We run spraying crews for fruit, rice and vegetable growers, and knapsack spraying is slow and exposes people to chemicals. We want an agricultural spraying hexacopter drone that one person can carry to the field in a pickup, unfold and fly.

1. Volume: 3,000 a year.
2. Payload: 10 litres of water-based spray liquid.
3. Take-off mass: no more than 25 kg with a full tank, the limit of our operating permits.
4. Flight time: 10 minutes on one charge, starting with a full tank.
5. Spraying: at least 2 L/min, over a strip at least 3.5 m wide when flown 2 m above the crop.
6. Battery: it takes our fleet's 12-cell pack (44.4 V, 16 Ah, 4.2 kg, 164 x 190 x 82 mm high, leads from one 190 mm side). The pack is changed in the field without tools.
7. Size ready to fly: within 2.2 m in any direction, propellers included.
8. Size for transport: 1.05 x 0.95 m on the pickup's floor and 0.7 m high. One person folds and unfolds it without tools, and nothing comes off that can be lost.
9. Filling: our filling guns need a clear opening of 70 mm, reached with the battery in place.
10. Landing: on stubble, with 110 mm free under everything between the landing feet. It must survive setting down fully loaded at 1 m/s.
11. Environment: spray mist, dust, sun, common pesticides and a rinse with a low-pressure hose after work.
12. Pilot's view: a picture ahead that also works at dusk, a warning of obstacles ahead, and lights that show which way it points.
13. Cost: parts and assembly under 1,100 US dollars each, without battery and flight electronics.

---

**Weight first**

Ten litres, 25 kg and ten minutes pull against each other. My dry budget is 15.7 kg, which already makes 25.7 kg with a full tank. Adding up the pieces with wires and hoses, I estimate 17.6 kg dry, so I size for 27.6 kg: 27.6 x 9.81 / 6 = 45 N a rotor in hover. For strength I take a peak pull of 117 N a rotor.

The propeller is 584 mm across. Ideal hover power goes with one over diameter, so a propeller a tenth smaller would raise the draw from 83 A to about 92 A, and ten minutes would take 15.4 of the pack's 16 Ah. At 83 A they take 13.8 Ah. A larger one runs into the pickup. The 2.2 m limit would allow about 655 mm, but the arms would grow by 71 mm, and with the same folds the drone would be about 980 mm across, over the 950 allowed. The rotors stand 702 mm from the centre and from each other, which leaves 118 mm between tips.

Each rotor needs 1.26 N m at 4,000 rpm. A direct-drive outrunner with a 62 x 15 mm stator and 180 rpm/V gives 60 / (2π x 180) = 0.053 N m an ampere, so it hovers on 24 A of phase current. It is rated at 1.37 N m, or 49 N of thrust, and peaks at 3 N m and 109 N. That leaves 2.4 times the hover thrust for control, but only 9% of continuous margin.

**Arms that fold sideways**

Folding the arms down looks compact, but the motors sit 367 mm beyond their folds. A side motor would hang about 146 mm over the ground with its nozzle pointing inward, straight at the landing gear's brace at 144 mm. Pull-off arms break the rule about loose pieces. So each arm swings 115 degrees sideways and snaps into a clip on the next arm. All six swing part of the way first, then go home. The rotor axes land 425 mm from the centre, and the folded drone covers about 940 x 850 mm.

The hinge pin stands 28 mm to one side of the tube's axis. I don't want it to carry flight loads, so the two hinge halves meet on a 45 degree face, and a threaded sleeve of 6 mm pitch draws them together. If the sleeve carried everything, its thinnest ring would see 117 N x 325 mm = 38 N m on a section modulus of about 3,300 mm³, or 12 MPa. Moist glass-filled nylon breaks at about 100 MPa, so it carries that. Only friction, in the thread and from an O-ring, resists the sleeve's backing off.

The tubes are bought carbon fibre: an octagon of 36 mm inside the fold, which cannot turn in its socket, and a round 30 mm tube outside, both with 1.5 mm walls. At the socket's mouth the peak is 117 N x 537 mm = 63 N m, about 42 MPa, and up to about five times that at a bolt hole; woven carbon tube bears about 300 MPa. Aluminium would be strong enough too, but would add about 0.55 kg over six arms, and I have no mass to give away.

**Where ten litres go**

A tank inside the body would keep the drone low. The body is 310 mm across, so 10 L would stand more than 130 mm deep in it and share a shell with the electrics. I hang the tank under the body instead, with the battery between them. From the arms down come the body, the pack, a tank 148 mm deep, then the pump, whose underside clears the ground by 139 mm. The canopy's crown is at 598 mm.

The tank is rotationally moulded HDPE: it resists the chemicals, and 3,000 a year don't justify a costlier mould. Four hollow walls break the surge. Threaded inserts sit in blind pockets, so no screw passes the wall. The filler stands on a raised shoulder behind the battery, and its bore is 79 mm at the narrowest.

A bought diaphragm pump, rated 5 L/min and 3.5 bar, feeds four 110-015 fan tips. At 0.59 L/min each at 3 bar, they pass about 2.5 L/min at 3.5 bar. They hang under the side and rear motors, clear of the camera and radar in front, and the outer two are 1,404 mm apart.

The legs lean out by 20 degrees to a track of 566 mm. Standing, each carries 68 N on average. If the skids slide freely, and I leave the tank's brackets out of the sum, that bends the leg by 68 N x 153 mm = 10.4 N m where it enters its seat. An 18 x 2 mm aluminium tube takes this at 29 MPa, about a tenth of its yield. Skids and braces have walls of 1.5 and 1 mm.

**Paying for 3,000 a year**

The cost aim decides the structure. A frame of carbon plates, spacers and milled clamps needs no moulds, but every piece is cut and every frame is screwed together by hand. One ribbed body of PA6-GF30 replaces most of that. Its six arm sockets would need six slanting slides in one mould, so I mould the sockets first and set them into the body's mould. There are 18,000 drive housings a year, so I die-cast them in A380. The lower half is finned and holds the potted speed controller, and both halves clamp the arm's tube. Motor bells and stator hubs are turned from 6061, because bearings and magnets need true seats. Threads on caps and sleeves are cut after moulding, which spares unscrewing cores. Landing gear is sawn tube, and flat brackets are laser-cut.

**Power and wires**

The pack's plug is the main switch and the only hard isolation. AWG6 leads run to a distribution board in the body's central well, and an AWG14 pair goes through each arm for 13.5 A, with slack at the fold. The well has its own sealed cover with drain holes. Flight electronics are taped to a plate above it, under the canopy. Hoses climb the rear legs and follow the undersides of the arms.

**Building and servicing**

Each arm is built and wired aside, then pushed into its socket and held by two bolts. All leads are plugged into the board before the well is closed. The tank comes as one unit with pump, meter and radar, and slides up the left legs. The right legs then pass through its other brackets. Propellers go on last. In the field the pack comes out on its plate after pulling the plug and unscrewing one wing screw. Were that screw dropped in the stubble, nothing would keep the next pack from sliding out in flight. So it is a captive one: a ferrule pressed into the plate keeps it, and its spring lifts it clear of the tank. A spring latch would stop the slide too, but the screw also holds the plate's front down.

**Check against the brief**

- Volume: the processes suit 3,000 a year.
- Payload: met in volume. Less its hollow walls, the tank holds a little over 10 L.
- Take-off mass: missed. I estimate 27.6 kg full; 25 kg allows about 7.4 L. Shedding 2.6 kg would take a fifth of everything but the pack, and I see no cheap way to do it. Would the buyer fly with 7.4 L, or get permits for 27.6 kg? Weighing the first finished drone must settle either figure.
- Flight time: the charge lasts by calculation, with 14% left, but whether the pack stays above its 42 V landing limit for ten minutes must be measured.
- Spray rate: met by the ratings of pump and tips, about 2.5 L/min; the 2 L/min asked need 2.2 bar at the tips. The strip's width is to be tested.
- Battery: met in size, and changed without tools. The buyer must say whether the fleet's packs have a QS9 plug and give 326 A for seconds. The wing screw stays on the battery plate.
- Ready to fly: met, 1,988 of 2,200 mm across the tips.
- Transport: met, about 940 x 850 x 598 mm of 1,050 x 950 x 700. Whether one person manages the folding is to be tried. It needs no tools, and the sleeves stay on their arms.
- Filling: met, 79 mm for the 70 asked.
- Ground clearance: met for the 110 mm asked, 139 mm under the pump, 135 mm under the braces and about 124 mm under their joints on the legs. Touchdown at 1 m/s isn't shown: it brings 27.6 x 1² / 2 = 13.8 J, and the four legs alone yield at about 13 J. I have to work out what foam, friction and brackets take, or thicken the legs, and then test.
- Mist, dust, sun, pesticides and rinsing: to be tested. The controllers are sealed, but air passes through the motor windings, which need a resistant varnish. Pesticide solvents can crack the PC lenses, which need a hard coat.
- Pilot's view: a nose camera with two lamps, a forward radar, a lamp on each arm and a tail light are fitted. The picture at dusk and the radar's warning are to be tested, and lamp colours that tell front from rear are still to be set.
- Cost: not costed. The mouldings, castings and sawn tubes serve it.

Some weak spots remain. The motors hover at 92% of their rated thrust, so their heat in summer has to be worked out. The battery is watched by its voltage alone, not its current. The flight controller must therefore be set to land the drone by itself at 42 V, which is 3.5 V a cell under load. Worn packs are still to be tested under load, and that test may raise the figure. The lock sleeves rely on friction, so the pilot must check them before take-off, and with them the pack's wing screw, which lets the pack slide out if it is left loose. The plate therefore also needs a latch that closes by itself, which isn't in the model yet. One overlooked sleeve could let an arm fold in flight, so each needs a spring catch that holds it closed until a thumb frees it. That need is missed. A sleeve turns six times and travels 36 mm, so I have to work out how the catch lets it pass on closing, how far it can slacken before the catch bites, and which spring withstands the vibration but yields to a gloved thumb. The model below doesn't have these catches, and its release waits for them, the plate's latch, the tests still to be done, a costing, the weighing and an answer on the mass.

design.py (build123d, millimetres) builds the pieces and their assembly, and ends with product, the parts list, where each made piece names the folder of its shop programs. Its other words: bodies: what moves as one, the first standing still; joins: how the copies of a body hold; joints: a tree, each at 0 in the pose drawn; after: joints that move first; holds_by: the pair that keeps a setting, or hand, or load; stops: copies that meet at the end of a range; order: each copy with the way it comes from, and how far; show: about six seconds of the product at work; comes_out: pulls right out; slings: cloth or cord fast to two bodies; limbs: a latch, tab or flap that bends as part of its piece; carries: the load of its use; yearly: how many are made in a year; spec: the ratings, loads, sizes and flows of such a product; drives: what moves each axis; tools: tool points with their payload; balances: it walks, flies, swims or balances; harnesses: wires and cables with their ends, holds and runs, cut to length. Part 1 of 4:

FILE: design.py
"""Folding six-rotor crop sprayer, 10 litres. The nose points to -y; heights are taken from the plane of the arm axes."""
import functools
import math

from build123d import *


DRAFT, CORE_DRAFT, DIE_DRAFT, SHUT_OFF = 1, 0.55, 3, 4
CORNER_R, ROOT_R, CORNER_ANGLE = 1, 0.6, 20  # inside corners of mouldings: between walls, round ribs and pads, and the least bend that is rounded
HEAD_SEAT_R, SEAT_R, TUBE_CHAMFER = 0.4, 0.75, 0.5  # the corners of a screw head's seat and of a tube's, which its chamfer clears
THREAD_MINOR, THREAD_RELIEF, THREAD_LEAD_IN = 1.08, 1.5, 0.6  # in pitches
RELIEF_PLAY, RELIEF_LAND, TURNING_STOCK = 0.4, 1.5, 0.8
ROTOR_R, FOLD_R, ARM_HEIGHT = 702, 335, 513
ARM_ANGLES = [300, 0, 60, 120, 180, 240]  # arms 1 to 6; the odd ones turn anticlockwise
SPRAY_ARMS = [2, 3, 4, 5]

# Body
BODY_R, FACE_HALF, NOTCH_R = 155, 38, 143
BODY_TOP, BODY_CHINE, BODY_BOTTOM, CHINE_IN = 27, -28, -40, 9
BODY_WALL, DECK, TROUGH = 2.4, 2.4, 14.5
RIB_TOP, RIB_TIP, RIB_SIDE, RIB_RINGS = 24, 1.2, 15, [88, 110, 132]
WELL_R, WELL_DRAFT, SOCKET_STOP, SOCKET_AF, SOCKET_WALL, WIRE_PORT = 66, 0.7, 68, 44, 1.5, 30
SPIGOT_D, SPIGOT_PITCH, SPIGOT_END = 46, 1.5, 165
GATE_Y, GATE_D = 82.6, 3.4  # the sprue stands on a thick rib outside the cover's seal
ROOT_BOLT_R, ROOT_BOSS_D, ROOT_BOSS_END = [88, 132], 10, -31
WELL_BOSS_R, WELL_BOSS_ANGLES, BOSS_D, PILOT_D = 68, [30, 150, 210, 330], 5.8, 2.4
SEAT_HOLES = [(-34, -13), (-34, 13), (-17, -19), (-17, 19)]  # from the leg's axis
SEAT_BOSS_D, SEAT_PILOT_D = 7.4, 2.8
POST_D, POST_TOP, INSERT_D, INSERT_L = 8, 39, 4, 6
POSTS = [(sx * x, sy * y) for x, y in ((38, 133), (105, 61)) for sx in (1, -1) for sy in (1, -1)]
LENS_TOP_W, LENS_LOW_W, LENS_LOW, LENS_PLUG, LENS_RIM = 32, 22, 4, 3, 2
NOSE_SCREW_X, NOSE_SCREW_Z = 32, -8
STATUS_LAMP_SIZE, STATUS_LAMP_Z = (16, 12, 6), 14
AERIAL_Z, AERIAL_OUT, AERIAL_L, AERIAL_D = 10, 12, 88, 8
SEAL_R, SEAL_FREE, SEAL_T, SEAL_W = 153.4, 2.5, 1.6, 4.5
COVER_R, COVER_DEPTH, COVER_WALL, COVER_EAR, COVER_NOTCH = 68.5, 17, 2, 2.6, (24, 14)
COVER_SIDE_SCREW, COVER_END_SCREW, WEEP_D, WEEP_Y = (88, 25), (9, 92), 2.5, 68
COVER_DRAFT, NOSE_NOTCH, MAIN_BORE, LEADS_BORE, NOSE_BORE = 5, (14, 11), (15, 12.4), (15, 6.5), (5.6, 5)  # grommets
MOUNT_HALF, MOUNT_DEPTH, MOUNT_LOW, MOUNT_TOP, MOUNT_WALL, VENTS, VENT_PITCH = 41, 22, -36, 4, 2, 6, 9
CAMERA_AT, CAMERA_TILT, CAMERA_HALF, CAMERA_H, LAMP_X, LAMP_D = (-165, 23), 8, 30, 26, 32, 24

# Canopy. Each row: y, crown height, spine half width, depth of the creases, shelf half width and height, shoulder height
CANOPY_ROWS = [(-200, 41, 6, 1, 40, 37, 24), (-154, 58, 14, 3, 52, 51, 31), (-108, 76, 25, 7, 63, 63, 37), (-62, 83, 35, 7, 68, 72, 40),
               (-16, 85, 44, 4, 72, 76, 41), (30, 83, 46, 3, 74, 74, 41), (76, 76, 42, 3, 70, 67, 39), (122, 64, 35, 3, 62, 56, 35),
               (168, 46, 24, 2, 50, 40, 26)]
CANOPY_R, CANOPY_WALL, CANOPY_SKIRT, CREASE_W, SHOULDER_X, CROWN_R = 159, 2.2, 39, 9, 170, 300
CHEEK_X, CHEEK_Y, FANG_Y, FANG_Z, BROW_Y, BROW_Z = 63, -147.5, -186, 9, -171.5, 46
SCOOP_RIM, SCOOP_KEEL, CUP_D, CANOPY_CORNER = [(43, -50, 78), (66, -134, 53), (22, -150, 57)], (46, -112, 57), 7.5, 14
COVE_AT, COVE_R = (152, 0, 154), 107  # the hollow over each side arm
CANOPY_HOLE = 4  # wide for the scatter of two mouldings across the screws' pattern
SEAL_RIB_CORNER, SEAL_RIB_ROOT = 6, 0.5
CREASE_BLEND, CREASE_BLEND_X = 0.75, 55  # the creases of the shelves and shoulders are rounded inside

# Arms
INNER_AF, OUTER_D, TUBE_WALL, TUBE_PLAY = 36, 30, 1.5, 0.1
CAP_D, CAP_L, CAP_LIP, CAP_RIBS, GRIP_RIB = 52, 15.5, 4, 48, 0.9
CAP_DRAW, COLLET_D, COLLET_NOSE, COLLET_CONE, COLLET_SLIT = 0.8, 43.9, 41.5, 15, 2
WEDGE_W, WEDGE_L, WEDGE_T, WEDGE_ANGLE, WEDGE_DRAW = 9, 13, 2.1, 4, 0.6  # the collet's fingers
ROOT_BUNG_R, ROOT_BUNG_L, ROOT_BUNG_GRIP, LEAD_ASIDE = 144, 6, 0.8, 9
BOND_PLAY, SEAT_STOCK, LAND_W = 0.2, 0.15, 9  # machined tube seats, with room for the epoxy
HINGE_AF, HINGE_BACK, HINGE_STOP, HINGE_FRONT, HINGE_BORE = 42.4, -67, -16, 11, 33  # along the arm, from the fold
HINGE_SCREW_X, HINGE_SCREW_ANGLES, HINGE_PAD = [-57, -29], [0, 90, 270], 24.5
PIVOT_Y, PIN_D, LUG_R, LUG_PLAY, FORK_GAP, FORK_TOP, FOLD_ANGLE = -28, 6, 7, 0.1, 11, 21, 115
BUSH_D, BUSH_BORE, BUSH_L, BUSH_FLANGE, BUSH_GRIP = 7, 6.04, 8, (11, 0.5), 0.04
PIN_SOCKET, PIN_RELIEF, PIN_THREAD, BOLT_THREAD = (4, 2.5), (4, 1.2), 8, 7.5
FOLD_PART_WAY = 60  # the arm whose clip takes this one swings so far out of the way first
SCARF_X, SCARF_ANGLE, BARREL_D, BARREL_TAPER_X, BARREL_END, TUBE_START = 22, 45, 39, 30, 80, 44
LOCK_D, LOCK_PITCH, LOCK_THREAD, LOCK_CREST, LOCK_GROOVE, LOCK_FLANKS, LOCK_RELIEF, LOCK_TURNS = 42, 6, (12, 32), 2, 2.2, 60, 10, 6
SLEEVE_D, SLEEVE_LIP, SLEEVE_RIBS, SLEEVE_PLAY, SLEEVE_LEAD_IN, TUBE_SCREW_X = 48, 3.5, 28, 0.2, 1.5, 58
LOCK_PLAY, LOCK_CONE, LOCK_CONE_L, LOCK_RING, LOCK_RING_X, LOCK_RING_GROOVE = 0.3, 20, 6, (35, 2), 68, 2.6
CLIP_AT, CLIP_SWING, CLIP_LUG_R, CLIP_LUG_H, CLIP_W, CLIP_H, CLIP_EAR, CLIP_JAW, CLIP_MOUTH = (-5, 38), 35, 7, 9, 10, 18, 14, 3.4, 26
JAW_WRAP, JAW_ROOT, JAW_SPREAD = 155, (-16, 7), 5.5  # each jaw is free so far round the clip's seat; its root, from the seat's middle
HOSE_D, HOSE_DROP, HOSE_CLIP_R, HOSE_TIE_R = 8, 28, 560, 245
HOSE_CLIP_W, HOSE_CLIP_T, HOSE_CLIP_GRIP, HOSE_CLIP_MOUTH = 14, 1.6, 0.6, 22

# Drives, from the rotor's axis
HOUSING_D, HOUSING_WALL, BASE_TOP, ESC_BOTTOM, FIN_BOTTOM, SLIT = 69, 2.5, 14, -15, -19, 0.4
HOUSING_NOSE, NOSE_HALF, NECK_HALF, CLAMP_BACK, TUBE_END, CLAMP_D = 49, 17, 22, -75, -38, 36
CLAMP_SCREW_X, CLAMP_SCREW_Y, CLAMP_EAR, CLAMP_BOSS, CLAMP_FINS, FIN_PITCH = (-71, -64.5), 20, 7, -9, (-57, -53, -49, -45), 5
KEY_SCREW_X, KEY_PAD = -59, 19.5
RIM_SCREWS, RIM_TAP, RIM_DRILL, DRIVE_GASKET_T = [(40, -14.8), (40, 14.8)], 7.5, 9, 1
LAMP_W, LAMP_H, NOZZLE_SCREW_X = 24, 9, 15
BUNG_X, BUNG_L, BUNG_BORE = -50, 8, 7.5
STATOR_SCREW_R, STATOR_SCREW_GRIP, PHASE_HOLE_X, PHASE_HOLE_D = 26, 3.5, 21, 10
PHASE_SEAL = (PHASE_HOLE_D + 0.4, 8, 3)
ESC_BACK = -NOZZLE_SCREW_X - 4  # the potted controller shuts both nozzle screw holes from inside
FLANGE_TOP, STATOR_D, STATOR_Z, STATOR_H, STATOR_BORE, SLOTS, POLES, AIR_GAP = 18.5, 62, 22, 15, 25, 24, 28, 0.3
TOOTH_W, MAGNET_W, MAGNET_T = 3, 5, 1
BEARING_D, BEARING_SEAT, BEARING_W, BEARING_RACE, BEARING_Z, SHAFT_D = 19, 19.02, 6, 11.5, [14, 32], 8  # 698 bearings
BELL_D, BELL_BORE, BELL_LOW, BELL_CEILING, BELL_TOP, BELL_SEAT, SEAT_D = 69.4, 67.6, 20, 43.5, 45, 49, 28
SPACER_D, SPACER_L = 11, BELL_CEILING - BEARING_Z[1] - BEARING_W  # from the upper bearing to the bell's ceiling
FAN_LOW, FAN_EYE, FAN_Z, FAN_PORT, FAN_PORTS = 39.3, 50, 41.7, 3, 24  # radial passages under the crown
SHAFT_END, SHAFT_HEAD, SHAFT_HEAD_H, CLIP_GROOVE, GROOVE_W, CIRCLIP_T = 11.5, 10, 1.5, 7.6, 0.9, 0.8  # DIN 471 groove
PRESS_SEAT_D, PRESS_LEAD_IN = SHAFT_D + 0.05, 0.3  # the shaft's seat in the bell
HUB_T, HUB_PAD, HUB_W, HUB_SCREW_R, HUB_POST_D, HUB_PLATE_T = 5.5, 56, 20, 10, 7, 2.28
BOLT_D, HUB_LOW, WASHER_SIZE = 8, 45.5, (16, 8.4)
HUB_SCREW_GRIP, BOLT_PILOT, WAVE_T, WAVE_GAP = 4, 3, 0.5, 0.7  # DIN 137 wave washers; the blade washers are picked for this gap
PROP_D, PROP_PITCH, STEEPEST, CAMBER, BLADE_R, EYE_D, EYE_T, WASHER_T = 584, 223.5, 10, 0.037, 31, 20, 6.2, 1.6
# Each row: distance from the blade's bolt, chord, leading edge, thickness, share of the full twist
BLADE_ROWS = [(5, 15, 7.5, 5.6, 0), (15, 19, 9, 5.4, 0.1), (30, 36, 14, 5, 0.6), (48, 54, 20, 4.6, 0.85), (70, 58, 21, 4.4, 1), (100, 55, 20, 4, 1),
              (140, 48, 18, 3.4, 1), (180, 41, 15, 2.8, 1), (220, 33, 12, 2.3, 1), (248, 27, 9, 1.9, 1), (PROP_D / 2 - BLADE_R, 17, 1, 1.4, 1)]
BLADE_SWING, HUB_WINDOW = (-137.5, 148.5), (9, 19, 7)
ROOT_FLANGE, ROOT_D, ROOT_L, ROD_D, ROD_BORE, ROD_L, ROD_TAP = (40, 4), 23, 24, 16, 11, 62, 14
ROD_GRIP, ROD_GROOVE, ROD_GROOVE_D, LIMITER_D, LIMITER_L, LIMITER_FLANGE = 1.4, (4, 7), 15, 4.6, 3.4, (6.8, 0.8)
NOZZLE_THREAD, INLET_Z, INLET_L, VALVE_Z, NOZZLE_L, TIP_D, TIP_L = 12, -15, 44, -93, 108, 25, 22

# Landing gear; places on a leg are measured up from the skid
LEG_D, LEG_LEAN, LEG_Y, SKID_X, SKID_Z, SKID_L = 18, 20, 65, 283, -497, 484
LEG_WALL, SKID_WALL, BRACE_WALL = 2, 1.5, 1  # for a loaded touchdown at 1.25 m/s
COLLAR_D, COLLAR_PAD, TEE_RUN, TEE_BRANCH, TEE_FLOOR, TEE_BOLT, TEE_BLEND = 23.4, 12.5, 17, 36, 12, 27, 1.5
BRACE_S, HOLDER_S, SEAT_L, SEAT_FLOOR, SEAT_BOLT, SEAT_T = 136, 428, 40, 8, 28, 4.5
GUSSET_Y, GUSSET_T = 6, 4
FOOT_D, FOOT_L, FOOT_END, FOOT_GRIP = 32, 75, 8, 1.5
BRACKET_SPAN, BRACKET_BOLT, BRACKET_T, BRACKET_HALF = (-8, 20), 10, 4, 10
PLUG_SIZE, PLUG_X, PLUG_TRAVEL, HOLDER_H, HOLDER_SCREW_X, HOLDER_EARS = (17, 36), 25, 14, 18, 41.5, 7.6

# Tank. Each row, inside the rounding: z, half width, front, start of the rear taper, rear
TANK_ROWS = [(-294, 40, -58, 35, 50), (-262, 92, -124, 84, 176), (-220, 138, -132, 94, 232), (-202, 137, -131, 94, 230), (-174, 102, -122, 122, 224)]
TANK_ROUND, TANK_WALL, TANK_CORNER, TANK_TAPER = 14, 3, 14, 22
LUG_TOP, LUG_X, LUG_SIZE, LUG_ROUND, LUG_SLOPE, LUG_BLEND = -142, 116, (38, 58), 7, 12, 3
SLOPE_Y, SLOPE_ANGLE, FILLER_DOWN, SHOULDER_RISE = 118, 18, 66, 20
SHOULDER_ROWS = [(-200, 92, 134, 170, 226), (-158, 80, 138, 172, 226)]  # raises the filler over the liquid
STRAP_WAY_R, STRAP_WAY_DEPTH = 20, 3.5
BAFFLES, BAFFLE_END, BAFFLE_W = [(-6, 40), (78, 24)], 60, 8  # y and inner end of each pair of hollow walls
FILLER_D, FILLER_H, FILLER_PITCH, FILLER_BORE, FILLER_CAP_DEPTH, FILLER_TURNS = 90, 28, 4, 80, 25, 5
NECK_FLANGE, NECK_RIM, NECK_PILOT = 3, 6, 2
SUMP_D, SUMP_H, SUMP_PITCH, SUMP_BORE, OUTLET_CAP_DEPTH, OUTLET_BOSS, STRAINER_D = 36, 18, 2, 28, 15, 7, 24
PORT_THREAD = (9.73, 0.907)  # G1/8
LID_WALL, GASKET_T, GASKET_SIZE, LID_GRIPS, BREATHER_D = 3, 2, (86.2, 78), 12, 18
VENT_THREAD, VENT_L, VENT_HOLE, VENT_SEAT, VENT_HEAD = (12, 1.5), 10, 12.2, 6.2, (27, 4)
TETHER_T, TETHER_W, TETHER_REACH, TETHER_BEND, TETHER_RING, TETHER_GRIP, TETHER_PLAY = 1, 12, 56, 15.2, 5, 0.3, 0.4
NUT_D, NUT_L, NUT_THREAD, NUT_PROUD = 10, 13, 11, 1.5  # blind inserts; those that carry brackets stand proud
TANK_HOLE, BRACKET_HOLE, TANK_WASHER = 5.2, 6, (9, 4.3, 1.5)  # wide for the tank's scatter
TRAY_HALF, TRAY_END, TRAY_REAR, TRAY_T, TRAY_SCREWS, TRAY_TRAVEL = 90, 91, 115, 1.9, [(0, -114), (-46, 105), (46, 105)], 200
TONGUE_HALF, TONGUE_END, FINGER_HOLE, STOP_H, STOP_PLAY = 22, -156, (-140, 20), 12, 0.5
EDGE_BREAK = 0.3  # brushed onto the edges by which the battery plate is handled
TRAY_STOPS = [(-78, -48, -1), (48, 78, -1), (-24, 24, 1)]  # tabs at the pack's ends: from x, to x, front or rear
STUD_D, STUD_HEAD, STUD_PLAY, STUD_SLOT, CATCH_WING, CATCH_L, CATCH_TURNS = 6, (13, 2.5), 0.2, 7.5, (24, 12), 8, 12
CATCH_HOLE, FERRULE_BORE, FERRULE_D, FERRULE_FOOT, FERRULE_H = 8, 6, 9, (11, 1.5), 10  # the bore is wide for the tank's scatter
BATTERY_SIZE, STRAP_Y, STRAP_W, STRAP_T, STRAP_RETURN_X = (164, 190, 82), 38, 20, 1.4, 73
PUMP_PLATE_HALF, PUMP_PLATE_Y, PLATE_T, RADAR_T = 75, (-72, 136), 3.04, 1.9
PUMP_PLATE_SCREWS = [(x, y) for x in (-30, 30) for y in (-42, 30)]
PUMP_Y, PUMP_DROP, PUMP_HEAD_X, PUMP_PORT, PUMP_FEET = 85, 33, -44, 40, [(x, y) for x in (-25, 25) for y in (-16, 16)]
METER_Y, METER_PORT, METER_FEET = -22, 25, [(0, -19), (0, 19)]
FITTING_D, TEE_Y, TEE_ARM, TEE_SCREWS, WYE_L, ELBOW_DROP, ELBOW_REACH, ELBOW_ANGLE = 15, 119, 22, [(-13, 11), (13, 11)], 42, 15, 23.5, 60
RADAR_SIZE, RADAR_Z, RADAR_NUTS, RADAR_SCREWS = (82, 20, 62), -218, [(-50, -216), (50, -216)], [(-22, -240), (22, -240)]

# Electrics
VOLTS, HOVER_AMPS, PHASE_AMPS, MAIN_AMPS = 44.4, 13.5, 26, 83  # each drive hovering with a full tank, each phase at rated torque, in all
BOARD_R, BOARD_T, BOARD_TOP, BOARD_EAR, INLET_PITCH, INLET_HOLE = 52, 2, -28, 11, 14, 6
DECK_Z, DECK_T, DECK_HALF, DECK_SLOT_X, DECK_HOLES = 29, 2, (66, 118), 53, [(sx * 30, sy * 49) for sx in (1, -1) for sy in (1, -1)]
CONTROLLER_SIZE, MODULE_SIZE, MODULE_AT, PORT_Z = (54, 72, 17), (44, 36, 14), (28, 95), 8
PORT_SIZES = {"JST GH 3": (5.4, 4.6, 3), "JST GH 4": (6.6, 4.6, 3), "JST GH 6": (9.1, 4.6, 3), "XT30": (10.6, 5.6, 6)}
# Sockets: plug, the way it faces, x, y on its unit
PORTS = {
    "Flight controller": {"M1": ("JST GH 3", 0, 27, -22), "M2": ("JST GH 3", 0, 27, 0), "M3": ("JST GH 3", 0, 27, 22), "M4": ("JST GH 3", 180, -27, 22),
                          "M5": ("JST GH 3", 180, -27, 0), "M6": ("JST GH 3", 180, -27, -22), "pump": ("JST GH 6", 180, -27, 11),
                          "power": ("JST GH 6", 90, -15, 36), "lamp": ("JST GH 4", 90, 0, 36), "radio": ("JST GH 6", 90, 15, 36),
                          "can": ("JST GH 4", 270, -15, -36), "gnss": ("JST GH 6", 270, 15, -36)},
    "Power module": {"in": ("XT30", 270, -4, -18), "out": ("JST GH 6", 270, 13, -18)},
    "Radio receiver": {"out": ("JST GH 6", 270, -13, -18), "video": ("JST GH 4", 0, 22, 0)},
    "CAN hub": {"in": ("XT30", 90, -4, 18), "out": ("JST GH 4", 90, 13, 18), "radar": ("JST GH 4", 90, -15, 18)},
    "Satellite receiver": {"out": ("JST GH 6", 90, -13, 18)},
}


def sin(degrees):
    return math.sin(math.radians(degrees))


def cos(degrees):
    return math.cos(math.radians(degrees))


def tan(degrees):
    return math.tan(math.radians(degrees))


def polar(r, angle, aside=0):
    return r * cos(angle) - aside * sin(angle), r * sin(angle) + aside * cos(angle)


# Sizes that follow from the others
END_Y = polar(BODY_R, 60, FACE_HALF)[1]
CANOPY_RIM, CAMERA_PIVOT = BODY_TOP + SEAL_T, (CAMERA_AT[1], -CAMERA_AT[0] - END_Y)
NOSE_PORT = Plane((0, -polar(SEAL_R, 60, FACE_HALF)[1], CANOPY_RIM), (1, 0, 0), (0, 1, 0))
COVER_TOP = BODY_BOTTOM - SEAL_T
NOTCH_Z = COVER_TOP - COVER_NOTCH[1] / 2
WELL_BOSSES = [polar(WELL_BOSS_R, a) for a in WELL_BOSS_ANGLES]
COVER_SCREWS = [(sx * x, sy * y) for x, y in (COVER_SIDE_SCREW, COVER_END_SCREW) for sx in (1, -1) for sy in (1, -1)]
CLAMP_SCREWS = [(x, side * CLAMP_SCREW_Y) for x in CLAMP_SCREW_X for side in (-1, 1)]
LUG_HALF = FORK_GAP - BUSH_FLANGE[1] - LUG_PLAY
INNER_L, OUTER_L = FOLD_R + HINGE_STOP - SOCKET_STOP, ROTOR_R + TUBE_END - FOLD_R - TUBE_START
NEXT_CLIP = polar(FOLD_R + CLIP_AT[0], -60, CLIP_AT[1])
CLIP_REACH = -PIVOT_Y - (NEXT_CLIP[0] - FOLD_R) * sin(FOLD_ANGLE) - (NEXT_CLIP[1] - PIVOT_Y) * cos(FOLD_ANGLE)
TANK_TOP, TANK_BOTTOM, TANK_FRONT = TANK_ROWS[-1][0] + TANK_ROUND, TANK_ROWS[0][0] - TANK_ROUND, TANK_ROWS[2][2] - TANK_ROUND
SEAT_S, BRACKET_S = ((z - SKID_Z) / cos(LEG_LEAN) for z in (BODY_BOTTOM, LUG_TOP + NUT_PROUD))
SEAT_X, BRACKET_REACH = SKID_X - SEAT_S * sin(LEG_LEAN), SKID_X - BRACKET_S * sin(LEG_LEAN) - LUG_X
SEAT_SCREWS = [(sx * (SEAT_X + x), sy * LEG_Y + y) for sx in (1, -1) for sy in (-1, 1) for x, y in SEAT_HOLES]
LEG_L, BRACE_L = SEAT_S - SEAT_FLOOR - TEE_FLOOR, 2 * (LEG_Y - TEE_FLOOR)
# Cross holes of the tubes: place along the tube, direction about it
LEG_HOLES = [(s - TEE_FLOOR, a) for s, a in ((TEE_BOLT, 0), (BRACE_S, 0), (BRACKET_S + BRACKET_BOLT, 90), (HOLDER_S, 90), (SEAT_S - SEAT_BOLT, 90))]
BRACE_HOLES = [(BRACE_L / 2 + s * (LEG_Y - TEE_BOLT), 0) for s in (-1, 1)]
SKID_HOLES = [(SKID_L / 2 + s * LEG_Y, 0) for s in (-1, 1)]
BLADE_Z, HUB_PLATE_Z = HUB_PAD + WASHER_T + EYE_T / 2, HUB_PAD + 2 * WASHER_T + EYE_T + WAVE_GAP
PIN_GRIP, BOLT_GRIP = 2 * FORK_TOP, HUB_PLATE_Z + HUB_PLATE_T - HUB_PAD + BOLT_PILOT
NOZZLE_Z = FIN_BOTTOM - ROOT_FLANGE[1] - ROD_L
STOP_FOOT = BATTERY_SIZE[1] / 2 + STOP_PLAY - TRAY_T
PUMP_PLATE_Z = TANK_BOTTOM - NUT_PROUD - PLATE_T
FLANK = Vector(polar(NOTCH_R, 30)) - Vector(BODY_R, FACE_HALF)
AERIAL_AT, AERIAL_ANGLE = Vector(BODY_R, FACE_HALF, AERIAL_Z) + FLANK / 2, math.degrees(math.atan2(-FLANK.X, FLANK.Y))
SLOPE = Plane((0, SLOPE_Y, TANK_ROWS[-1][0]), (1, 0, 0), (0, sin(SLOPE_ANGLE), cos(SLOPE_ANGLE)))
FILLER_SEAT = Plane(SLOPE.from_local_coords((0, FILLER_DOWN, TANK_ROUND + SHOULDER_RISE)), SLOPE.x_dir, SLOPE.z_dir)
SUMP_SEAT = Plane((0, 0, TANK_BOTTOM), (1, 0, 0), (0, 0, -1))
ALONG_X, ALONG_Y = Plane.YZ, Plane((0, 0, 0), (1, 0, 0), (0, 1, 0))
LEVEL = Plane.XY.rotated((0, LEG_LEAN, 0))  # the horizontal, seen from a leg
SCARF = Plane((SCARF_X, 0, 0), (0, 0, 1), (cos(SCARF_ANGLE), -sin(SCARF_ANGLE), 0))


# ---------------------------------------------------------------- shapes that many pieces use

def rectangle(x0, x1, y0, y1):
    return [(x0, y0), (x1, y0), (x1, y1), (x0, y1)]


def regular(flats, sides, bulge=0):
    """A polygon with a flat toward +x; bulge breaks its upright flats in the middle, for draft."""
    points = [polar(flats / 2 / cos(180 / sides), (k + 0.5) * 360 / sides) for k in range(sides)]
    if bulge:
        points = [(flats / 2 + bulge, 0), *points[:sides // 2], (-flats / 2 - bulge, 0), *points[sides // 2:]]
    return points


def mirrored(half):
    """A closed outline from its +x half, listed from the bottom up."""
    return [*half, *((-x, y) for x, y in reversed(half))]


def inset(points, by):
    """An anticlockwise outline with every side moved inward."""
    moved = []
    for a, b, c in zip(points[-1:] + points[:-1], points, points[1:] + points[:1]):
        u, v = (Vector(b) - Vector(a)).normalized(), (Vector(c) - Vector(b)).normalized()
        way = (u + v) * (by / (1 + u.dot(v)))
        moved.append((b[0] - way.Y, b[1] + way.X))
    return moved


def stack(*levels, on=Plane.XY):
    """A loft of flat facets through (outline, height) levels whose sides are parallel."""
    rings = [[on.from_local_coords((x, y, z)) for x, y in points] for points, z in levels]
    sides = [(low[k - 1], low[k], high[k], high[k - 1]) for low, high in zip(rings, rings[1:]) for k in range(len(low))]
    return Solid(Shell([Face(Wire.make_polygon(corners)) for corners in (rings[0], rings[-1], *sides)]))


def drafted(points, z0, z1, draft=DRAFT, on=Plane.XY):
    """A prism that narrows from z0 toward z1."""
    return stack((points, z0), (inset(points, abs(z1 - z0) * tan(draft)), z1), on=on)


def pulled(sketch, height, angle=DRAFT):
    """A sketch on the XY plane, extruded with draft."""
    prism = Solid.extrude(sketch.face(), (0, 0, height))
    walls = [face for face in prism.faces() if abs(face.normal_at().Z) < 0.5]
    return prism.draft(walls, Plane.XY, angle if height > 0 else -angle)


def turned(profile, on=Plane.XY):
    """A solid of revolution from (diameter, height) points."""
    outline = Wire.make_polygon([on.from_local_coords((d / 2, 0, z)) for d, z in profile])
    return Solid.revolve(Face(outline), 360, Axis(on.origin, on.z_dir))


def peg(d, z0, z1, at=(0, 0), draft=0, on=Plane.XY):
    """A round boss or hole, d across at z0, that narrows toward z1."""
    plane = Plane(on.from_local_coords((*at, 0)), on.x_dir, on.z_dir)
    return turned([(0, z0), (d, z0), (d - 2 * abs(z1 - z0) * tan(draft), z1), (0, z1)], plane)


def seat_core(d, mouth, floor, on=Plane.XY):
    """The moulded bore of a tube's seat, with its lead-in and stock for machining."""
    return peg(d - 2 * SEAT_STOCK, mouth, floor, draft=CORE_DRAFT, on=on) + peg(d + 1, mouth, mouth + math.copysign(1, floor - mouth), draft=45, on=on)


def rib(a, b, tip, root, thick=RIB_TIP, draft=CORE_DRAFT):
    """An upright rib from a to b that thickens from its tip to its root."""
    run = Vector(b) - Vector(a)
    return drafted(rectangle(0, run.length, -thick / 2, thick / 2), tip, root, -draft, Plane(Vector(a), run, (0, 0, 1)))


def beyond(plane, size=200):
    """The room on the positive side of a plane."""
    return drafted(rectangle(-size, size, -size, size), 0, size, 0, plane)


def around(shapes, angles):
    return [shape.rotate(Axis.Z, angle) for angle in angles for shape in shapes]


def evenly(count, first=0):
    return [first + k * 360 / count for k in range(count)]


def sharp_edges(shape, inside=False):
    """The outside corners of a shape, or its inside corners."""
    first_face, found = {}, ShapeList()
    for face in shape.faces():
        for edge in face.edges():
            other = first_face.setdefault(edge, face)
            if other is not face:
                here, there = face.normal_at(edge @ 0.5), other.normal_at(edge @ 0.5)
                if here.get_angle(there) > CORNER_ANGLE and (here.cross(there).dot(edge % 0.5) < 0) == inside:
                    found.append(edge)
    return found


def rounded_pocket(room, *mouths, radius=CORNER_R, on=Plane.XY):
    """A pocket with its corners rounded, except at the heights where it is open."""
    with BuildPart() as pocket:
        add(room)
        fillet(sharp_edges(pocket.part).filter_by(lambda edge: all(abs(on.to_local_coords(edge @ 0.5).Z - z) > 0.01 for z in mouths)), radius)
    return pocket.solid()


# ---------------------------------------------------------------- body

def body_plan(r, nose=()):
    """Six socket faces, with a notch over each leg."""
    right = [(r, -FACE_HALF), (r, FACE_HALF)]
    front = [*(nose or [polar(r, -60, -FACE_HALF)]), polar(r, -60, FACE_HALF), polar(NOTCH_R + r - BODY_R, -30)]
    rear = [polar(NOTCH_R + r - BODY_R, 30), polar(r, 60, -FACE_HALF), polar(r, 60, FACE_HALF)]
    return mirrored(front + right + rear)


def wedges(start, end, width, inner):
    """Four tapered fingers on the tube's flats; z = 0 is the collet's face."""
    levels = [(rectangle(inner - z * tan(CORE_DRAFT), INNER_AF / 2 + WEDGE_T + z * tan(WEDGE_ANGLE), -width / 2 - z * tan(DRAFT), width / 2 + z * tan(DRAFT)), z) for z in (start, end)]
    return around([stack(*levels)], evenly(4))


def inner_tube_seat(play, floor, mouth, draft):
    return rounded_pocket(drafted(regular(INNER_AF + play, 8), floor, mouth, -draft, ALONG_X), mouth, radius=SEAT_R, on=ALONG_X)


def socket_core(end):
    """The room for an inner tube and the collet's fingers, and the wire port behind its stop."""
    fingers = wedges(-WEDGE_L - 1.5, 0, WEDGE_W + 2 * ROOT_R, INNER_AF / 2 - 1)
    ways = [Pos(SPIGOT_END + WEDGE_DRAW, 0, 0) * ALONG_X.location * rounded_pocket(one, 0, radius=ROOT_R) for one in fingers]
    port = drafted(regular(WIRE_PORT, 8), SOCKET_STOP, WELL_R - 1, DRAFT, ALONG_X)
    return inner_tube_seat(TUBE_PLAY, SOCKET_STOP, end, CORE_DRAFT) + ways + rounded_pocket(port, SOCKET_STOP, WELL_R - 1, on=ALONG_X)


def socket_form(stock=0):
    with BuildPart() as form:
        add(drafted(regular(INNER_AF + 2 * SOCKET_WALL, 8, bulge=0.2), WELL_R - 1, BODY_R + 1, -CORE_DRAFT, ALONG_X))
        fillet(sharp_edges(form.part).sort_by(SortBy.LENGTH)[-8:], SEAT_R + SOCKET_WALL)
        add(peg(SPIGOT_D + stock, BODY_R + 1, SPIGOT_END, on=ALONG_X))
        chamfer(form.edges().sort_by(Axis.X)[-1], THREAD_LEAD_IN * SPIGOT_PITCH)
    return form.part


def make_arm_socket(stock=0):
    # Moulded first and set into the body's mould in place of six slanting slides
    with BuildPart() as socket:
        add(socket_form(stock))
        add(socket_core(SPIGOT_END + 1), mode=Mode.SUBTRACT)
        with Locations([(r, 0) for r in ROOT_BOLT_R]):
            Hole(2.1)
    return socket.part


def web_ribs(tip, root, sectors):
    """The spider's web: three ribs along each socket, rings across them, and a spoke in each sector."""
    along = [rib((WELL_R + 1, y), (BODY_R, y), tip, root) for y in (-RIB_SIDE, 0, RIB_SIDE)]
    across = [rib((r, -RIB_SIDE), (r, RIB_SIDE), tip, root) for r in RIB_RINGS]
    rings = [rib(polar(r, -30, RIB_SIDE), polar(r, 30, -RIB_SIDE), tip, root) for r in RIB_RINGS]
    spoke = rib(((WELL_R + 1) / cos(30), 0), (BODY_R, 0), tip, root)
    return around(along + across, ARM_ANGLES) + around(rings + [spoke], sectors)


def canopy_posts():
    """The canopy's posts, which spread a little more where the ribs hold them."""
    waist = POST_D + 2 * (POST_TOP - RIB_TOP) * tan(CORE_DRAFT)
    post = turned([(0, 0), (waist + 2 * RIB_TOP * tan(WELL_DRAFT), 0), (waist, RIB_TOP), (POST_D, POST_TOP), (0, POST_TOP)])
    return [Pos(at) * post for at in POSTS]


def upper_pockets():
    plan, floor = body_plan(BODY_R), BODY_BOTTOM + BODY_WALL
    half, flat = SOCKET_AF / 2, SOCKET_AF / 2 * tan(22.5)
    ridge = mirrored([(half + 1.2, BODY_BOTTOM), (half, flat), (flat, half)])
    with BuildPart() as tunnel:
        add(drafted(ridge, WELL_R, BODY_R, 0, ALONG_X))
        fillet(tunnel.edges().filter_by(Axis.X).sort_by(Axis.Z)[2:], CORNER_R + BODY_WALL)
    with BuildPart() as room:
        add(stack((inset(plan, CHINE_IN + 1.4), floor), (inset(plan, BODY_WALL + 0.9), BODY_CHINE + 1), (inset(plan, BODY_WALL + 0.2), BODY_TOP + 1)))
        add(drafted(inset(plan, TROUGH), BODY_BOTTOM, DECK / 2), mode=Mode.SUBTRACT)
        add(around([tunnel.part], ARM_ANGLES), mode=Mode.SUBTRACT)
        add(drafted(regular(2 * (WELL_R + BODY_WALL + 0.4), 6), 0, RIB_TOP), mode=Mode.SUBTRACT)
        add(web_ribs(RIB_TOP, BODY_BOTTOM, evenly(6, 30)), mode=Mode.SUBTRACT)
        bolts = around([peg(ROOT_BOSS_D, RIB_TOP, 0, (r, 0), -DRAFT) for r in ROOT_BOLT_R], ARM_ANGLES)
        pads = [rib((x, 1 - END_Y), (x, TROUGH + 1 - END_Y), NOSE_SCREW_Z + 5, BODY_BOTTOM, 5) for x in (-NOSE_SCREW_X, NOSE_SCREW_X)]
        add(bolts + canopy_posts() + pads, mode=Mode.SUBTRACT)
    over_ribs = beyond(Plane.XY.offset(RIB_TOP))
    return [rounded_pocket(cell, RIB_TOP, BODY_TOP + 1) for cell in [*(room.part & over_ribs).solids(), *(room.part - over_ribs).solids()]]


def lower_pockets():
    plan, low = body_plan(BODY_R), BODY_BOTTOM - 1
    half, flat = SOCKET_AF / 2, SOCKET_AF / 2 * tan(22.5)
    channel = [(1.4 - half, low), (half - 1.4, low), (half - 1.8, -flat - 1.8), (flat, -half), (-flat, -half), (1.8 - half, -flat - 1.8)]
    with BuildPart() as under_socket:
        add(drafted(channel, WELL_R, BODY_R, 0, ALONG_X))
        add(drafted(rectangle(WELL_R + BODY_WALL, BODY_R - BODY_WALL - 0.2, -SOCKET_AF, SOCKET_AF), low, 0), mode=Mode.INTERSECT)
        add([rib((r, -half), (r, half), BODY_BOTTOM, 0) for r in [*RIB_RINGS, BODY_R - CHINE_IN - 2]], mode=Mode.SUBTRACT)
        add([rib((BODY_R - CHINE_IN - 2 if y else WELL_R, y), (BODY_R, y), BODY_BOTTOM, 0) for y in (-13, -6.5, 0, 6.5, 13)], mode=Mode.SUBTRACT)
        add([peg(ROOT_BOSS_D, BODY_BOTTOM, 0, (r, 0), -DRAFT) for r in ROOT_BOLT_R], mode=Mode.SUBTRACT)
        split(bisect_by=Plane.XY.offset(BODY_BOTTOM))
    with BuildPart() as room:
        add(drafted(inset(plan, TROUGH + BODY_WALL), low, -DECK / 2))
        add(around([drafted(rectangle(0, BODY_R, -half - 0.2, half + 0.2), low, 0, -CORE_DRAFT)], ARM_ANGLES), mode=Mode.SUBTRACT)
        add(drafted(regular(2 * (WELL_R + BODY_WALL), 6), low, 0, -DRAFT), mode=Mode.SUBTRACT)
        rings = [rib(polar(r, -30, RIB_SIDE), polar(r, 30, -RIB_SIDE), BODY_BOTTOM, 0) for r in RIB_RINGS]
        add(around(rings + [rib((WELL_R, 0), (BODY_R, 0), BODY_BOTTOM, 0)], (90, 270)), mode=Mode.SUBTRACT)
        add(rib((0, WELL_R), (0, GATE_Y + GATE_D / 2 - RIB_TIP / 2), BODY_BOTTOM, 0, GATE_D), mode=Mode.SUBTRACT)
        frames = [SEAT_SCREWS[k:k + 4] for k in range(0, len(SEAT_SCREWS), 4)]
        add([rib(frame[a], frame[b], BODY_BOTTOM, 0) for frame in frames for a, b in ((0, 1), (1, 3), (3, 2), (2, 0))], mode=Mode.SUBTRACT)
        add([peg(SEAT_BOSS_D, BODY_BOTTOM, 0, at, -CORE_DRAFT) for at in SEAT_SCREWS], mode=Mode.SUBTRACT)
        add([peg(BOSS_D, BODY_BOTTOM, 0, at, -CORE_DRAFT) for at in COVER_SCREWS], mode=Mode.SUBTRACT)
        split(bisect_by=Plane.XY.offset(BODY_BOTTOM))
    between, under = ([rounded_pocket(cell, BODY_BOTTOM) for cell in rooms.solids()] for rooms in (room, under_socket))
    return between + around(under, ARM_ANGLES)


def lens_outline():
    return mirrored([(LENS_LOW_W / 2, LENS_LOW), (LENS_TOP_W / 2, BODY_TOP)])


def well_pillars(end):
    return around([peg(BOSS_D + 0.6, 0, end, (WELL_BOSS_R, 0), CORE_DRAFT)], WELL_BOSS_ANGLES)


def well_rooms():
    """The well above the parting face, below it, and under the board; its pillars are tied to four of its corners."""
    well, rooms = regular(2 * WELL_R, 6), []
    for end in (RIB_TOP, BOARD_TOP):
        ties = around([rib((WELL_BOSS_R, 0), (WELL_R / cos(30) + 2, 0), 0, end, 2, -CORE_DRAFT)], WELL_BOSS_ANGLES)
        rooms.append(rounded_pocket(drafted(well, 0, end, -WELL_DRAFT) - ties - well_pillars(end), 0, end))
    under_board = drafted(inset(well, BOARD_TOP * tan(WELL_DRAFT)), BOARD_TOP, BODY_BOTTOM, -WELL_DRAFT)
    return [*rooms, rounded_pocket(under_board, BOARD_TOP, BODY_BOTTOM)]


@functools.cache
def moulded_body():
    plan = body_plan(BODY_R)
    over_ribs, *cells = upper_pockets()
    with BuildPart() as body:
        add(stack((inset(plan, CHINE_IN), BODY_BOTTOM), (inset(plan, 0.5), BODY_CHINE), (plan, 0), (inset(plan, 0.5), BODY_TOP)))
        add([rib((x, END_Y - CHINE_IN - 1), (x, END_Y - 1.5), BODY_BOTTOM + 2, BODY_CHINE, 2) for x in range(-35, 36, 10)])  # tail gills
        add(canopy_posts())
        add(drafted(lens_outline(), -END_Y - 1, 5 - END_Y, 0, Plane.XZ), mode=Mode.SUBTRACT)
        add(drafted(rectangle(-4, 4, END_Y - 20, END_Y - 4), LENS_LOW, BODY_TOP, -DRAFT), mode=Mode.SUBTRACT)  # room for the status lamp
        for room in well_rooms():
            add(room, mode=Mode.SUBTRACT)
        add([over_ribs, *around([socket_form()], ARM_ANGLES)], mode=Mode.SUBTRACT)
        add(well_pillars(DECK_Z))
        bolts = [polar(r, angle) for r in ROOT_BOLT_R for angle in ARM_ANGLES]
        blind = [(WELL_BOSSES, PILOT_D, DECK_Z, 5), (WELL_BOSSES, PILOT_D, BOARD_TOP, -4), (POSTS, INSERT_D, POST_TOP - INSERT_L, DECK),
                 (COVER_SCREWS, PILOT_D, BODY_BOTTOM, BODY_BOTTOM + 12), (SEAT_SCREWS, SEAT_PILOT_D, BODY_BOTTOM, BODY_BOTTOM + 12),
                 (COVER_SCREWS + SEAT_SCREWS, 3.4, DECK, BODY_BOTTOM + 15), (bolts, 6, BODY_BOTTOM, ROOT_BOSS_END)]
        pins = [(places, rounded_pocket(peg(d, mouth, floor, draft=CORE_DRAFT), mouth, radius=ROOT_R)) for places, d, mouth, floor in blind]
        pins += [(bolts, peg(d, mouth, 0, draft=CORE_DRAFT)) for d, mouth in ((3.2, ROOT_BOSS_END), (3.8, RIB_TOP))]
        add([Pos(at) * pin for places, pin in pins for at in places], mode=Mode.SUBTRACT)
        add([peg(INSERT_D, POST_TOP, POST_TOP - INSERT_L, at) for at in POSTS], mode=Mode.SUBTRACT)
        add(cells + lower_pockets(), mode=Mode.SUBTRACT)
    return body.part


def aerial_planes():
    """Where the aerials screw into the rear flanks; z points outward."""
    return [Plane((s * AERIAL_AT.X, AERIAL_AT.Y, AERIAL_Z), (0, 0, -1), (s * cos(AERIAL_ANGLE), sin(AERIAL_ANGLE), 0)).offset(-0.1) for s in (1, -1)]


def make_body():
    with BuildPart() as body:
        add(moulded_body())
        holes = around([peg(d, 0, end, (r, 0)) for r in ROOT_BOLT_R for d, end in ((4.2, BODY_TOP), (4, ROOT_BOSS_END - 1))], ARM_ANGLES)
        holes += [peg(PILOT_D, END_Y, END_Y - 8.5, (x, NOSE_SCREW_Z), on=Plane.XZ) for x in (-NOSE_SCREW_X, NOSE_SCREW_X)]
        holes += [peg(6.2, 1, -5, on=plane) for plane in aerial_planes()]
        add(holes, mode=Mode.SUBTRACT)
    return body.part


def canopy_section(y, crown, spine, crease, shelf, shelf_z, shoulder_z, sink):
    """The canopy's cross-section: a crowned spine, a crease, a shelf, a second crease and the shoulder."""
    edge = crown - spine ** 2 / (2 * CROWN_R)
    half = [(spine, edge), (spine + CREASE_W, edge - crease), (shelf, shelf_z), (shelf + CREASE_W, shelf_z - crease), (SHOULDER_X, shoulder_z)]
    right = [Vector(x, y, z - sink) for x, z in half] + [Vector(SHOULDER_X, y, -10)]
    corners = right + [Vector(-p.X, y, p.Z) for p in reversed(right)]
    return Wire([*(Edge.make_line(a, b) for a, b in zip(corners, corners[1:])), Edge.make_three_point_arc(corners[-1], (0, y, crown - sink), corners[0])])


def canopy_plan():
    return body_plan(CANOPY_R, nose=[(CHEEK_X - 15, FANG_Y - 11), (CHEEK_X, CHEEK_Y)])


@functools.cache
def canopy_form(wall):
    """The canopy as one solid, less a wall all over. A scoop on each side parts the spine from the shelf's claw."""
    plan, sink = inset(canopy_plan(), wall), Vector(0, 0, wall)
    bevel = inset(body_plan(CANOPY_R, nose=[(CHEEK_X, FANG_Y - 40), (CHEEK_X + 8, CHEEK_Y + 5)]), wall + 24)
    skirt = [(inset(plan, -1), 0), (inset(plan, 0.4), CANOPY_SKIRT - wall / 3), (bevel, CANOPY_SKIRT + 32), (inset(bevel, 1), 100)]
    outlines = [Face(Wire.make_polygon([(x, y, z) for x, y in outline])) for outline, z in skirt]
    keel = Vector(SCOOP_KEEL)
    scoop = Solid.make_loft([Wire.make_polygon([keel + (Vector(p) - keel) * 3 - sink for p in SCOOP_RIM]), Vertex(keel - sink)], ruled=True)
    with BuildPart() as form:
        add(Solid.make_loft([canopy_section(*row, wall) for row in CANOPY_ROWS]))
        add(Solid.make_loft([face.fillet_2d(CANOPY_CORNER, face.vertices()).outer_wire() for face in outlines], ruled=True), mode=Mode.INTERSECT)
        add([scoop, scoop.mirror(Plane.YZ)], mode=Mode.SUBTRACT)
        cove = Pos(COVE_AT) * Rot(90, 0, 0) * Solid.make_sphere(COVE_R + wall)
        add(around([cove], (0, 180)), mode=Mode.SUBTRACT)
    return form.part


def canopy_underside():
    """All that lies below the canopy's edge, which dips to a fang on each side of the camera."""
    side = [(-250, -30), (250, -30), (250, CANOPY_RIM), (CHEEK_Y - 4, CANOPY_RIM), (FANG_Y + 10, FANG_Z), (-250, FANG_Z)]
    return drafted(side, -250, 250, 0, ALONG_X)


def canopy_mouth():
    """The opening for the camera. Its edge leans back, since the mould's halves shut on each other here."""
    edge = [(BROW_Y + (z - BROW_Z) * tan(SHUT_OFF), z) for z in (FANG_Z + 14, BROW_Z + 30)]
    side = [(-250, FANG_Z), (FANG_Y, FANG_Z), *edge, (-250, BROW_Z + 30)]
    return drafted(side, -250, 250, 0, ALONG_X)


def notch_outline(size):
    """A grommet's notch, open along y = 0."""
    width, depth = size
    return mirrored([(width / 2 - 2, -depth), (width / 2, 0)])


def sealing_rib(side):
    """All that lies within the outer (-1) or inner (1) face of the rib."""
    # The rib presses the seal all round, and has a notch for the camera's grommet
    with BuildPart() as within:
        add(drafted(inset(body_plan(SEAL_R), side * RIB_TIP / 2), CANOPY_RIM, 90, side * CORE_DRAFT))
        fillet(within.edges().group_by(Axis.Z)[1], SEAL_RIB_CORNER - side * RIB_TIP / 2)
    return within.solid()


def roots(room, *features):
    """The edges along which ribs or bosses meet the canopy's ceiling."""
    skin = Compound([feature.shell() for feature in features])
    return sharp_edges(room).filter_by(lambda edge: all((edge @ u).Z > POST_TOP + 0.1 and skin.distance_to(edge @ u) < 0.01 for u in (0.2, 0.8)))

def make_canopy():
    floor, outer_face, inner_face = POST_TOP + CANOPY_WALL, sealing_rib(-1), sealing_rib(1)
    cups = [peg(CUP_D + 3.4, POST_TOP, 70, (x, y), -3) for x, y in POSTS if x > 0]
    cups += [cup.mirror(Plane.YZ) for cup in cups]
    with BuildPart() as gutter:
        add(canopy_form(CANOPY_WALL) - outer_face)
        fillet(roots(gutter.part, outer_face), SEAL_RIB_ROOT)
    with BuildPart() as room:
        add(canopy_form(CANOPY_WALL) & inner_face)
        fillet(roots(room.part, inner_face), SEAL_RIB_ROOT)
        add(cups, mode=Mode.SUBTRACT)
        fillet(roots(room.part, *cups), CORNER_R)
        fillet(sharp_edges(room.part).filter_by(lambda edge: abs((edge @ 0.5).X) > CREASE_BLEND_X and (edge @ 0.5).Z > POST_TOP + 1), CREASE_BLEND)
    with BuildPart() as canopy:
        add(canopy_form(0))
        add([canopy_underside(), canopy_mouth(), drafted(notch_outline(NOSE_NOTCH), -2, 2, 0, NOSE_PORT)], mode=Mode.SUBTRACT)
        add([rounded_pocket(peg(CUP_D, floor, 70, at, -3), 70, radius=HEAD_SEAT_R) for at in POSTS], mode=Mode.SUBTRACT)
        add([peg(CANOPY_HOLE, floor, POST_TOP - 1, at) for at in POSTS], mode=Mode.SUBTRACT)
        add([gutter.part, room.part], mode=Mode.SUBTRACT)
    return canopy.part


def foam_seal(line):
    with BuildPart() as seal:
        with BuildSketch():
            Polygon(*inset(line, -SEAL_W / 2), align=None)
            Polygon(*inset(line, SEAL_W / 2), align=None, mode=Mode.SUBTRACT)
        extrude(amount=SEAL_FREE)  # closed cells, squeezed by a third
    return seal.part


def make_canopy_seal():
    return foam_seal(body_plan(SEAL_R))


def cover_rim():
    return regular(2 * COVER_R - COVER_WALL, 6)


def make_cover_seal():
    return foam_seal(cover_rim())


def cover_room():
    return rounded_pocket(drafted(regular(2 * (COVER_R - COVER_WALL), 6), 0, COVER_WALL - COVER_DEPTH, COVER_DRAFT), 0)


def cover_notches():
    return around([drafted(notch_outline(COVER_NOTCH), COVER_R - 6, COVER_R + 2, 0, ALONG_X)], (0, 180))


def make_bottom_cover():
    with BuildPart() as cover:
        add(drafted(regular(2 * COVER_R, 6), 0, -COVER_DEPTH, COVER_DRAFT))
        fillet(cover.edges().group_by(Axis.Z)[0], 3)
        with BuildSketch():
            with Locations([(x - math.copysign(12, x), y) for x, y in COVER_SCREWS[:4]]):
                SlotCenterToCenter(24, 12)
            with Locations([(x, y - math.copysign(12, y)) for x, y in COVER_SCREWS[4:]]):
                SlotCenterToCenter(24, 12, rotation=90)
        extrude(amount=-COVER_EAR)
        fillet(sharp_edges(cover.part, inside=True), CORNER_R)
        add([peg(8, 0, SEAL_T, at, 5) for at in COVER_SCREWS])  # stops that set the seal's squeeze
        add([cover_room(), *cover_notches()], mode=Mode.SUBTRACT)
        with Locations(COVER_SCREWS):
            Hole(1.7)
        with GridLocations(0, 2 * WEEP_Y, 1, 2):
            Hole(WEEP_D / 2)
    return cover.part


def make_tail_lens():
    with BuildPart() as lens:
        with BuildSketch():
            Polygon(*lens_outline(), align=None)
        extrude(amount=-LENS_PLUG)
        with BuildSketch() as frame:
            Polygon(*mirrored([(LENS_LOW_W / 2 + LENS_RIM, LENS_LOW - LENS_RIM), (LENS_TOP_W / 2 + LENS_RIM, BODY_TOP)]), align=None)
            fillet(frame.vertices(), 1.5)
        extrude(amount=1.2)
        add([rib((x, LENS_LOW + 3), (x, BODY_TOP - 4), 1.8, 1.2, 1.2, 40) for x in (-8, -4, 0, 4, 8)])  # flutes
    return lens.part


def moulded_camera_mount():
    """The nose insert, with z forward: a vented chin and two ears for the camera."""
    chin = rectangle(-MOUNT_HALF, MOUNT_HALF, MOUNT_LOW, MOUNT_TOP)
    screws = [(x, NOSE_SCREW_Z) for x in (-NOSE_SCREW_X, NOSE_SCREW_X)]
    with BuildPart() as room:
        add(drafted(inset(chin, MOUNT_WALL), 0, MOUNT_DEPTH - MOUNT_WALL, 2))
        for x, y in screws:
            inner, outer = x - math.copysign(5, x), math.copysign(MOUNT_HALF, x)
            add(drafted(rectangle(*sorted((inner, outer)), y - 5, y + 5), 0, MOUNT_DEPTH, -DRAFT), mode=Mode.SUBTRACT)
    with BuildPart() as mount:
        add(drafted(chin, 0, MOUNT_DEPTH, 2))
        chamfer(mount.edges().group_by(Axis.Z)[-1], 1.5)
        add([rib((x, MOUNT_TOP - 2), (x, CAMERA_PIVOT[0] + 5), CAMERA_PIVOT[1] + 5, 0, 2.6) for x in (-CAMERA_HALF - 1.5, CAMERA_HALF + 1.5)])
        fillet(sharp_edges(mount.part, inside=True), CORNER_R)
        add(rounded_pocket(room.part, 0), mode=Mode.SUBTRACT)
        for at in screws:
            add([rounded_pocket(peg(6.4, MOUNT_WALL, MOUNT_DEPTH, at, -DRAFT), MOUNT_DEPTH, radius=HEAD_SEAT_R), peg(3.2, 0, MOUNT_WALL, at)], mode=Mode.SUBTRACT)
        with BuildSketch(Plane.XY.offset(MOUNT_DEPTH)):
            with Locations((0, MOUNT_LOW + 16)), GridLocations(VENT_PITCH, 0, VENTS, 1):
                SlotOverall(22, 3, rotation=90)
        extrude(amount=-MOUNT_WALL, mode=Mode.SUBTRACT)
    return mount.part


def make_camera_mount():
    with BuildPart() as mount:
        add(moulded_camera_mount())
        add(peg(3.2, -MOUNT_HALF, MOUNT_HALF, CAMERA_PIVOT, on=ALONG_X), mode=Mode.SUBTRACT)
    return mount.part


def make_equipment_plate():
    half_x, half_y = DECK_HALF
    with BuildPart() as plate:
        with BuildSketch() as sketch:
            Polygon(*mirrored([(half_x - 14, -half_y), (half_x, -half_y / 2), (half_x, half_y / 2), (half_x - 14, half_y)]), align=None)
            fillet(sketch.vertices(), 6)
            with Locations((-DECK_SLOT_X, 0), (DECK_SLOT_X, 0)):
                SlotOverall(56, 14, rotation=90, mode=Mode.SUBTRACT)
            with Locations(DECK_HOLES):
                Circle(9, mode=Mode.SUBTRACT)
            with Locations(WELL_BOSSES):
                Circle(1.6, mode=Mode.SUBTRACT)
        extrude(amount=DECK_T)
    return plate.part


def make_distribution_board():
    with BuildPart() as board:
        with BuildSketch() as sketch:
            Circle(BOARD_R)
            for angle in WELL_BOSS_ANGLES[:2]:
                SlotCenterToCenter(2 * WELL_BOSS_R, BOARD_EAR, rotation=angle)
            fillet([v for v in sketch.vertices() if abs(Vector(v).length - BOARD_R) < 0.1 and abs(v.Y) > 1], 3)
            with Locations(WELL_BOSSES):
                Circle(1.6, mode=Mode.SUBTRACT)
            with GridLocations(0, INLET_PITCH, 1, 2):
                Circle(INLET_HOLE / 2, mode=Mode.SUBTRACT)
        extrude(amount=BOARD_T)
    return board.part


# ---------------------------------------------------------------- arms

def grip_ribs(d, z0, z1, count, width, draft=DRAFT):
    return around([drafted(rectangle(d / 2 - 2, d / 2 + GRIP_RIB, -width / 2, width / 2), z0, z1, draft)], evenly(count))


def thread_core(d, pitch, mouth, floor):
    """The moulded bore of a screw cap, with a plain skirt one pitch deep and a lead-in."""
    return [peg(d - THREAD_MINOR * pitch, floor, mouth, draft=-CORE_DRAFT), peg(d + 1.2, mouth + pitch, mouth, draft=-DRAFT), peg(d + 1.2, mouth + pitch, mouth + 2 * pitch, draft=45)]


def thread_room(d, pitch, mouth, floor):
    # The threads of caps and necks are cut after moulding
    return [peg(d, mouth, floor - RELIEF_LAND), peg(d + RELIEF_PLAY, floor - RELIEF_LAND - THREAD_RELIEF * pitch, floor - RELIEF_LAND)]


def moulded_root_cap():
    with BuildPart() as cap:
        add(peg(CAP_D, 0, CAP_L, draft=DRAFT))
        chamfer(cap.edges().sort_by(Axis.Z)[-1], 1.5)
        add(grip_ribs(CAP_D, 0, CAP_L - 3, CAP_RIBS, 1.8))
        add(thread_core(SPIGOT_D, SPIGOT_PITCH, 0, CAP_L - CAP_LIP), mode=Mode.SUBTRACT)
        add(peg(COLLET_NOSE, CAP_L, CAP_L - CAP_LIP, draft=-COLLET_CONE), mode=Mode.SUBTRACT)
    return cap.part


def make_root_cap():
    with BuildPart() as cap:
        add(moulded_root_cap())
        add(thread_room(SPIGOT_D, SPIGOT_PITCH, 0, CAP_L - CAP_LIP), mode=Mode.SUBTRACT)
    return cap.part


def make_root_collet():
    """The root cap's cone closes this slit ring on the inner tube, and drives its fingers in between tube and socket."""
    height = BODY_R + CAP_DRAW + CAP_L - SPIGOT_END - WEDGE_DRAW
    with BuildPart() as collet:
        add(peg(COLLET_NOSE, height, 0, draft=-COLLET_CONE))
        add(peg(COLLET_D, 0, height, draft=DRAFT), mode=Mode.INTERSECT)
        add(drafted(regular(INNER_AF, 8), 0, height, -CORE_DRAFT), mode=Mode.SUBTRACT)
        add(rib((0, 0), polar(COLLET_D, 135), 0, height, COLLET_SLIT), mode=Mode.SUBTRACT)
        add(wedges(-WEDGE_L, 0, WEDGE_W, INNER_AF / 2))
    return collet.part


def make_root_grommet():
    """Shuts the inner tube against spray, and holds the arm's lead clear of the root bolts. It is slit with a knife to take the lead."""
    bore, half = INNER_AF - 2 * TUBE_WALL, ROOT_BUNG_L / 2
    with BuildPart() as bung:
        add(stack((regular(bore - 1, 8), -half), (regular(bore + ROOT_BUNG_GRIP, 8), 0), (regular(bore - 1, 8), half)))
        with Locations((LEAD_ASIDE, 0)):
            Hole(BUNG_BORE / 2)
    return bung.part


def hinge_screw_planes(shift=0):
    return [Plane((x + shift, 0, 0), (1, 0, 0), (0, sin(a), cos(a))) for a in HINGE_SCREW_ANGLES for x in HINGE_SCREW_X]


def make_inner_tube():
    with BuildPart() as tube:
        with BuildSketch(ALONG_X):
            Polygon(*regular(INNER_AF, 8), align=None)
            Polygon(*regular(INNER_AF - 2 * TUBE_WALL, 8), align=None, mode=Mode.SUBTRACT)
        extrude(amount=INNER_L)
        chamfer([edge for face in tube.faces().filter_by(Axis.X) for edge in face.outer_wire().edges()], TUBE_CHAMFER)
        with Locations([(r - SOCKET_STOP, 0) for r in ROOT_BOLT_R]):
            Hole(2.05)
        add([peg(3.1, 0, INNER_AF, on=plane) for plane in hinge_screw_planes(FOLD_R - SOCKET_STOP)], mode=Mode.SUBTRACT)
    return tube.part


def make_outer_tube():
    with BuildPart() as tube:
        with BuildSketch(ALONG_X):
            Circle(OUTER_D / 2)
            Circle(OUTER_D / 2 - TUBE_WALL, mode=Mode.SUBTRACT)
        extrude(amount=OUTER_L)
        with Locations((TUBE_SCREW_X - TUBE_START, 0)):
            Hole(1.55)
        add(peg(3.1, 0, OUTER_D, (OUTER_L + KEY_SCREW_X - TUBE_END, 0)), mode=Mode.SUBTRACT)  # drilled in the same jig, it sets the rotor's axis upright
    return tube.part


def barrel_d(x):
    """The diameter that both hinge halves share under the sleeve."""
    return BARREL_D - 2 * max(x - BARREL_TAPER_X, 0) * tan(CORE_DRAFT)


def lock_cone():
    """The barrel's end, on which the sleeve seats and centres itself."""
    foot = BARREL_END - LOCK_CONE_L
    return [(barrel_d(foot), foot), (barrel_d(foot) - 2 * LOCK_CONE_L * tan(LOCK_CONE), BARREL_END)]


def barrel(start):
    return turned([(0, start), *((barrel_d(x), x) for x in (start, BARREL_TAPER_X)), *lock_cone(), (0, BARREL_END)], ALONG_X)
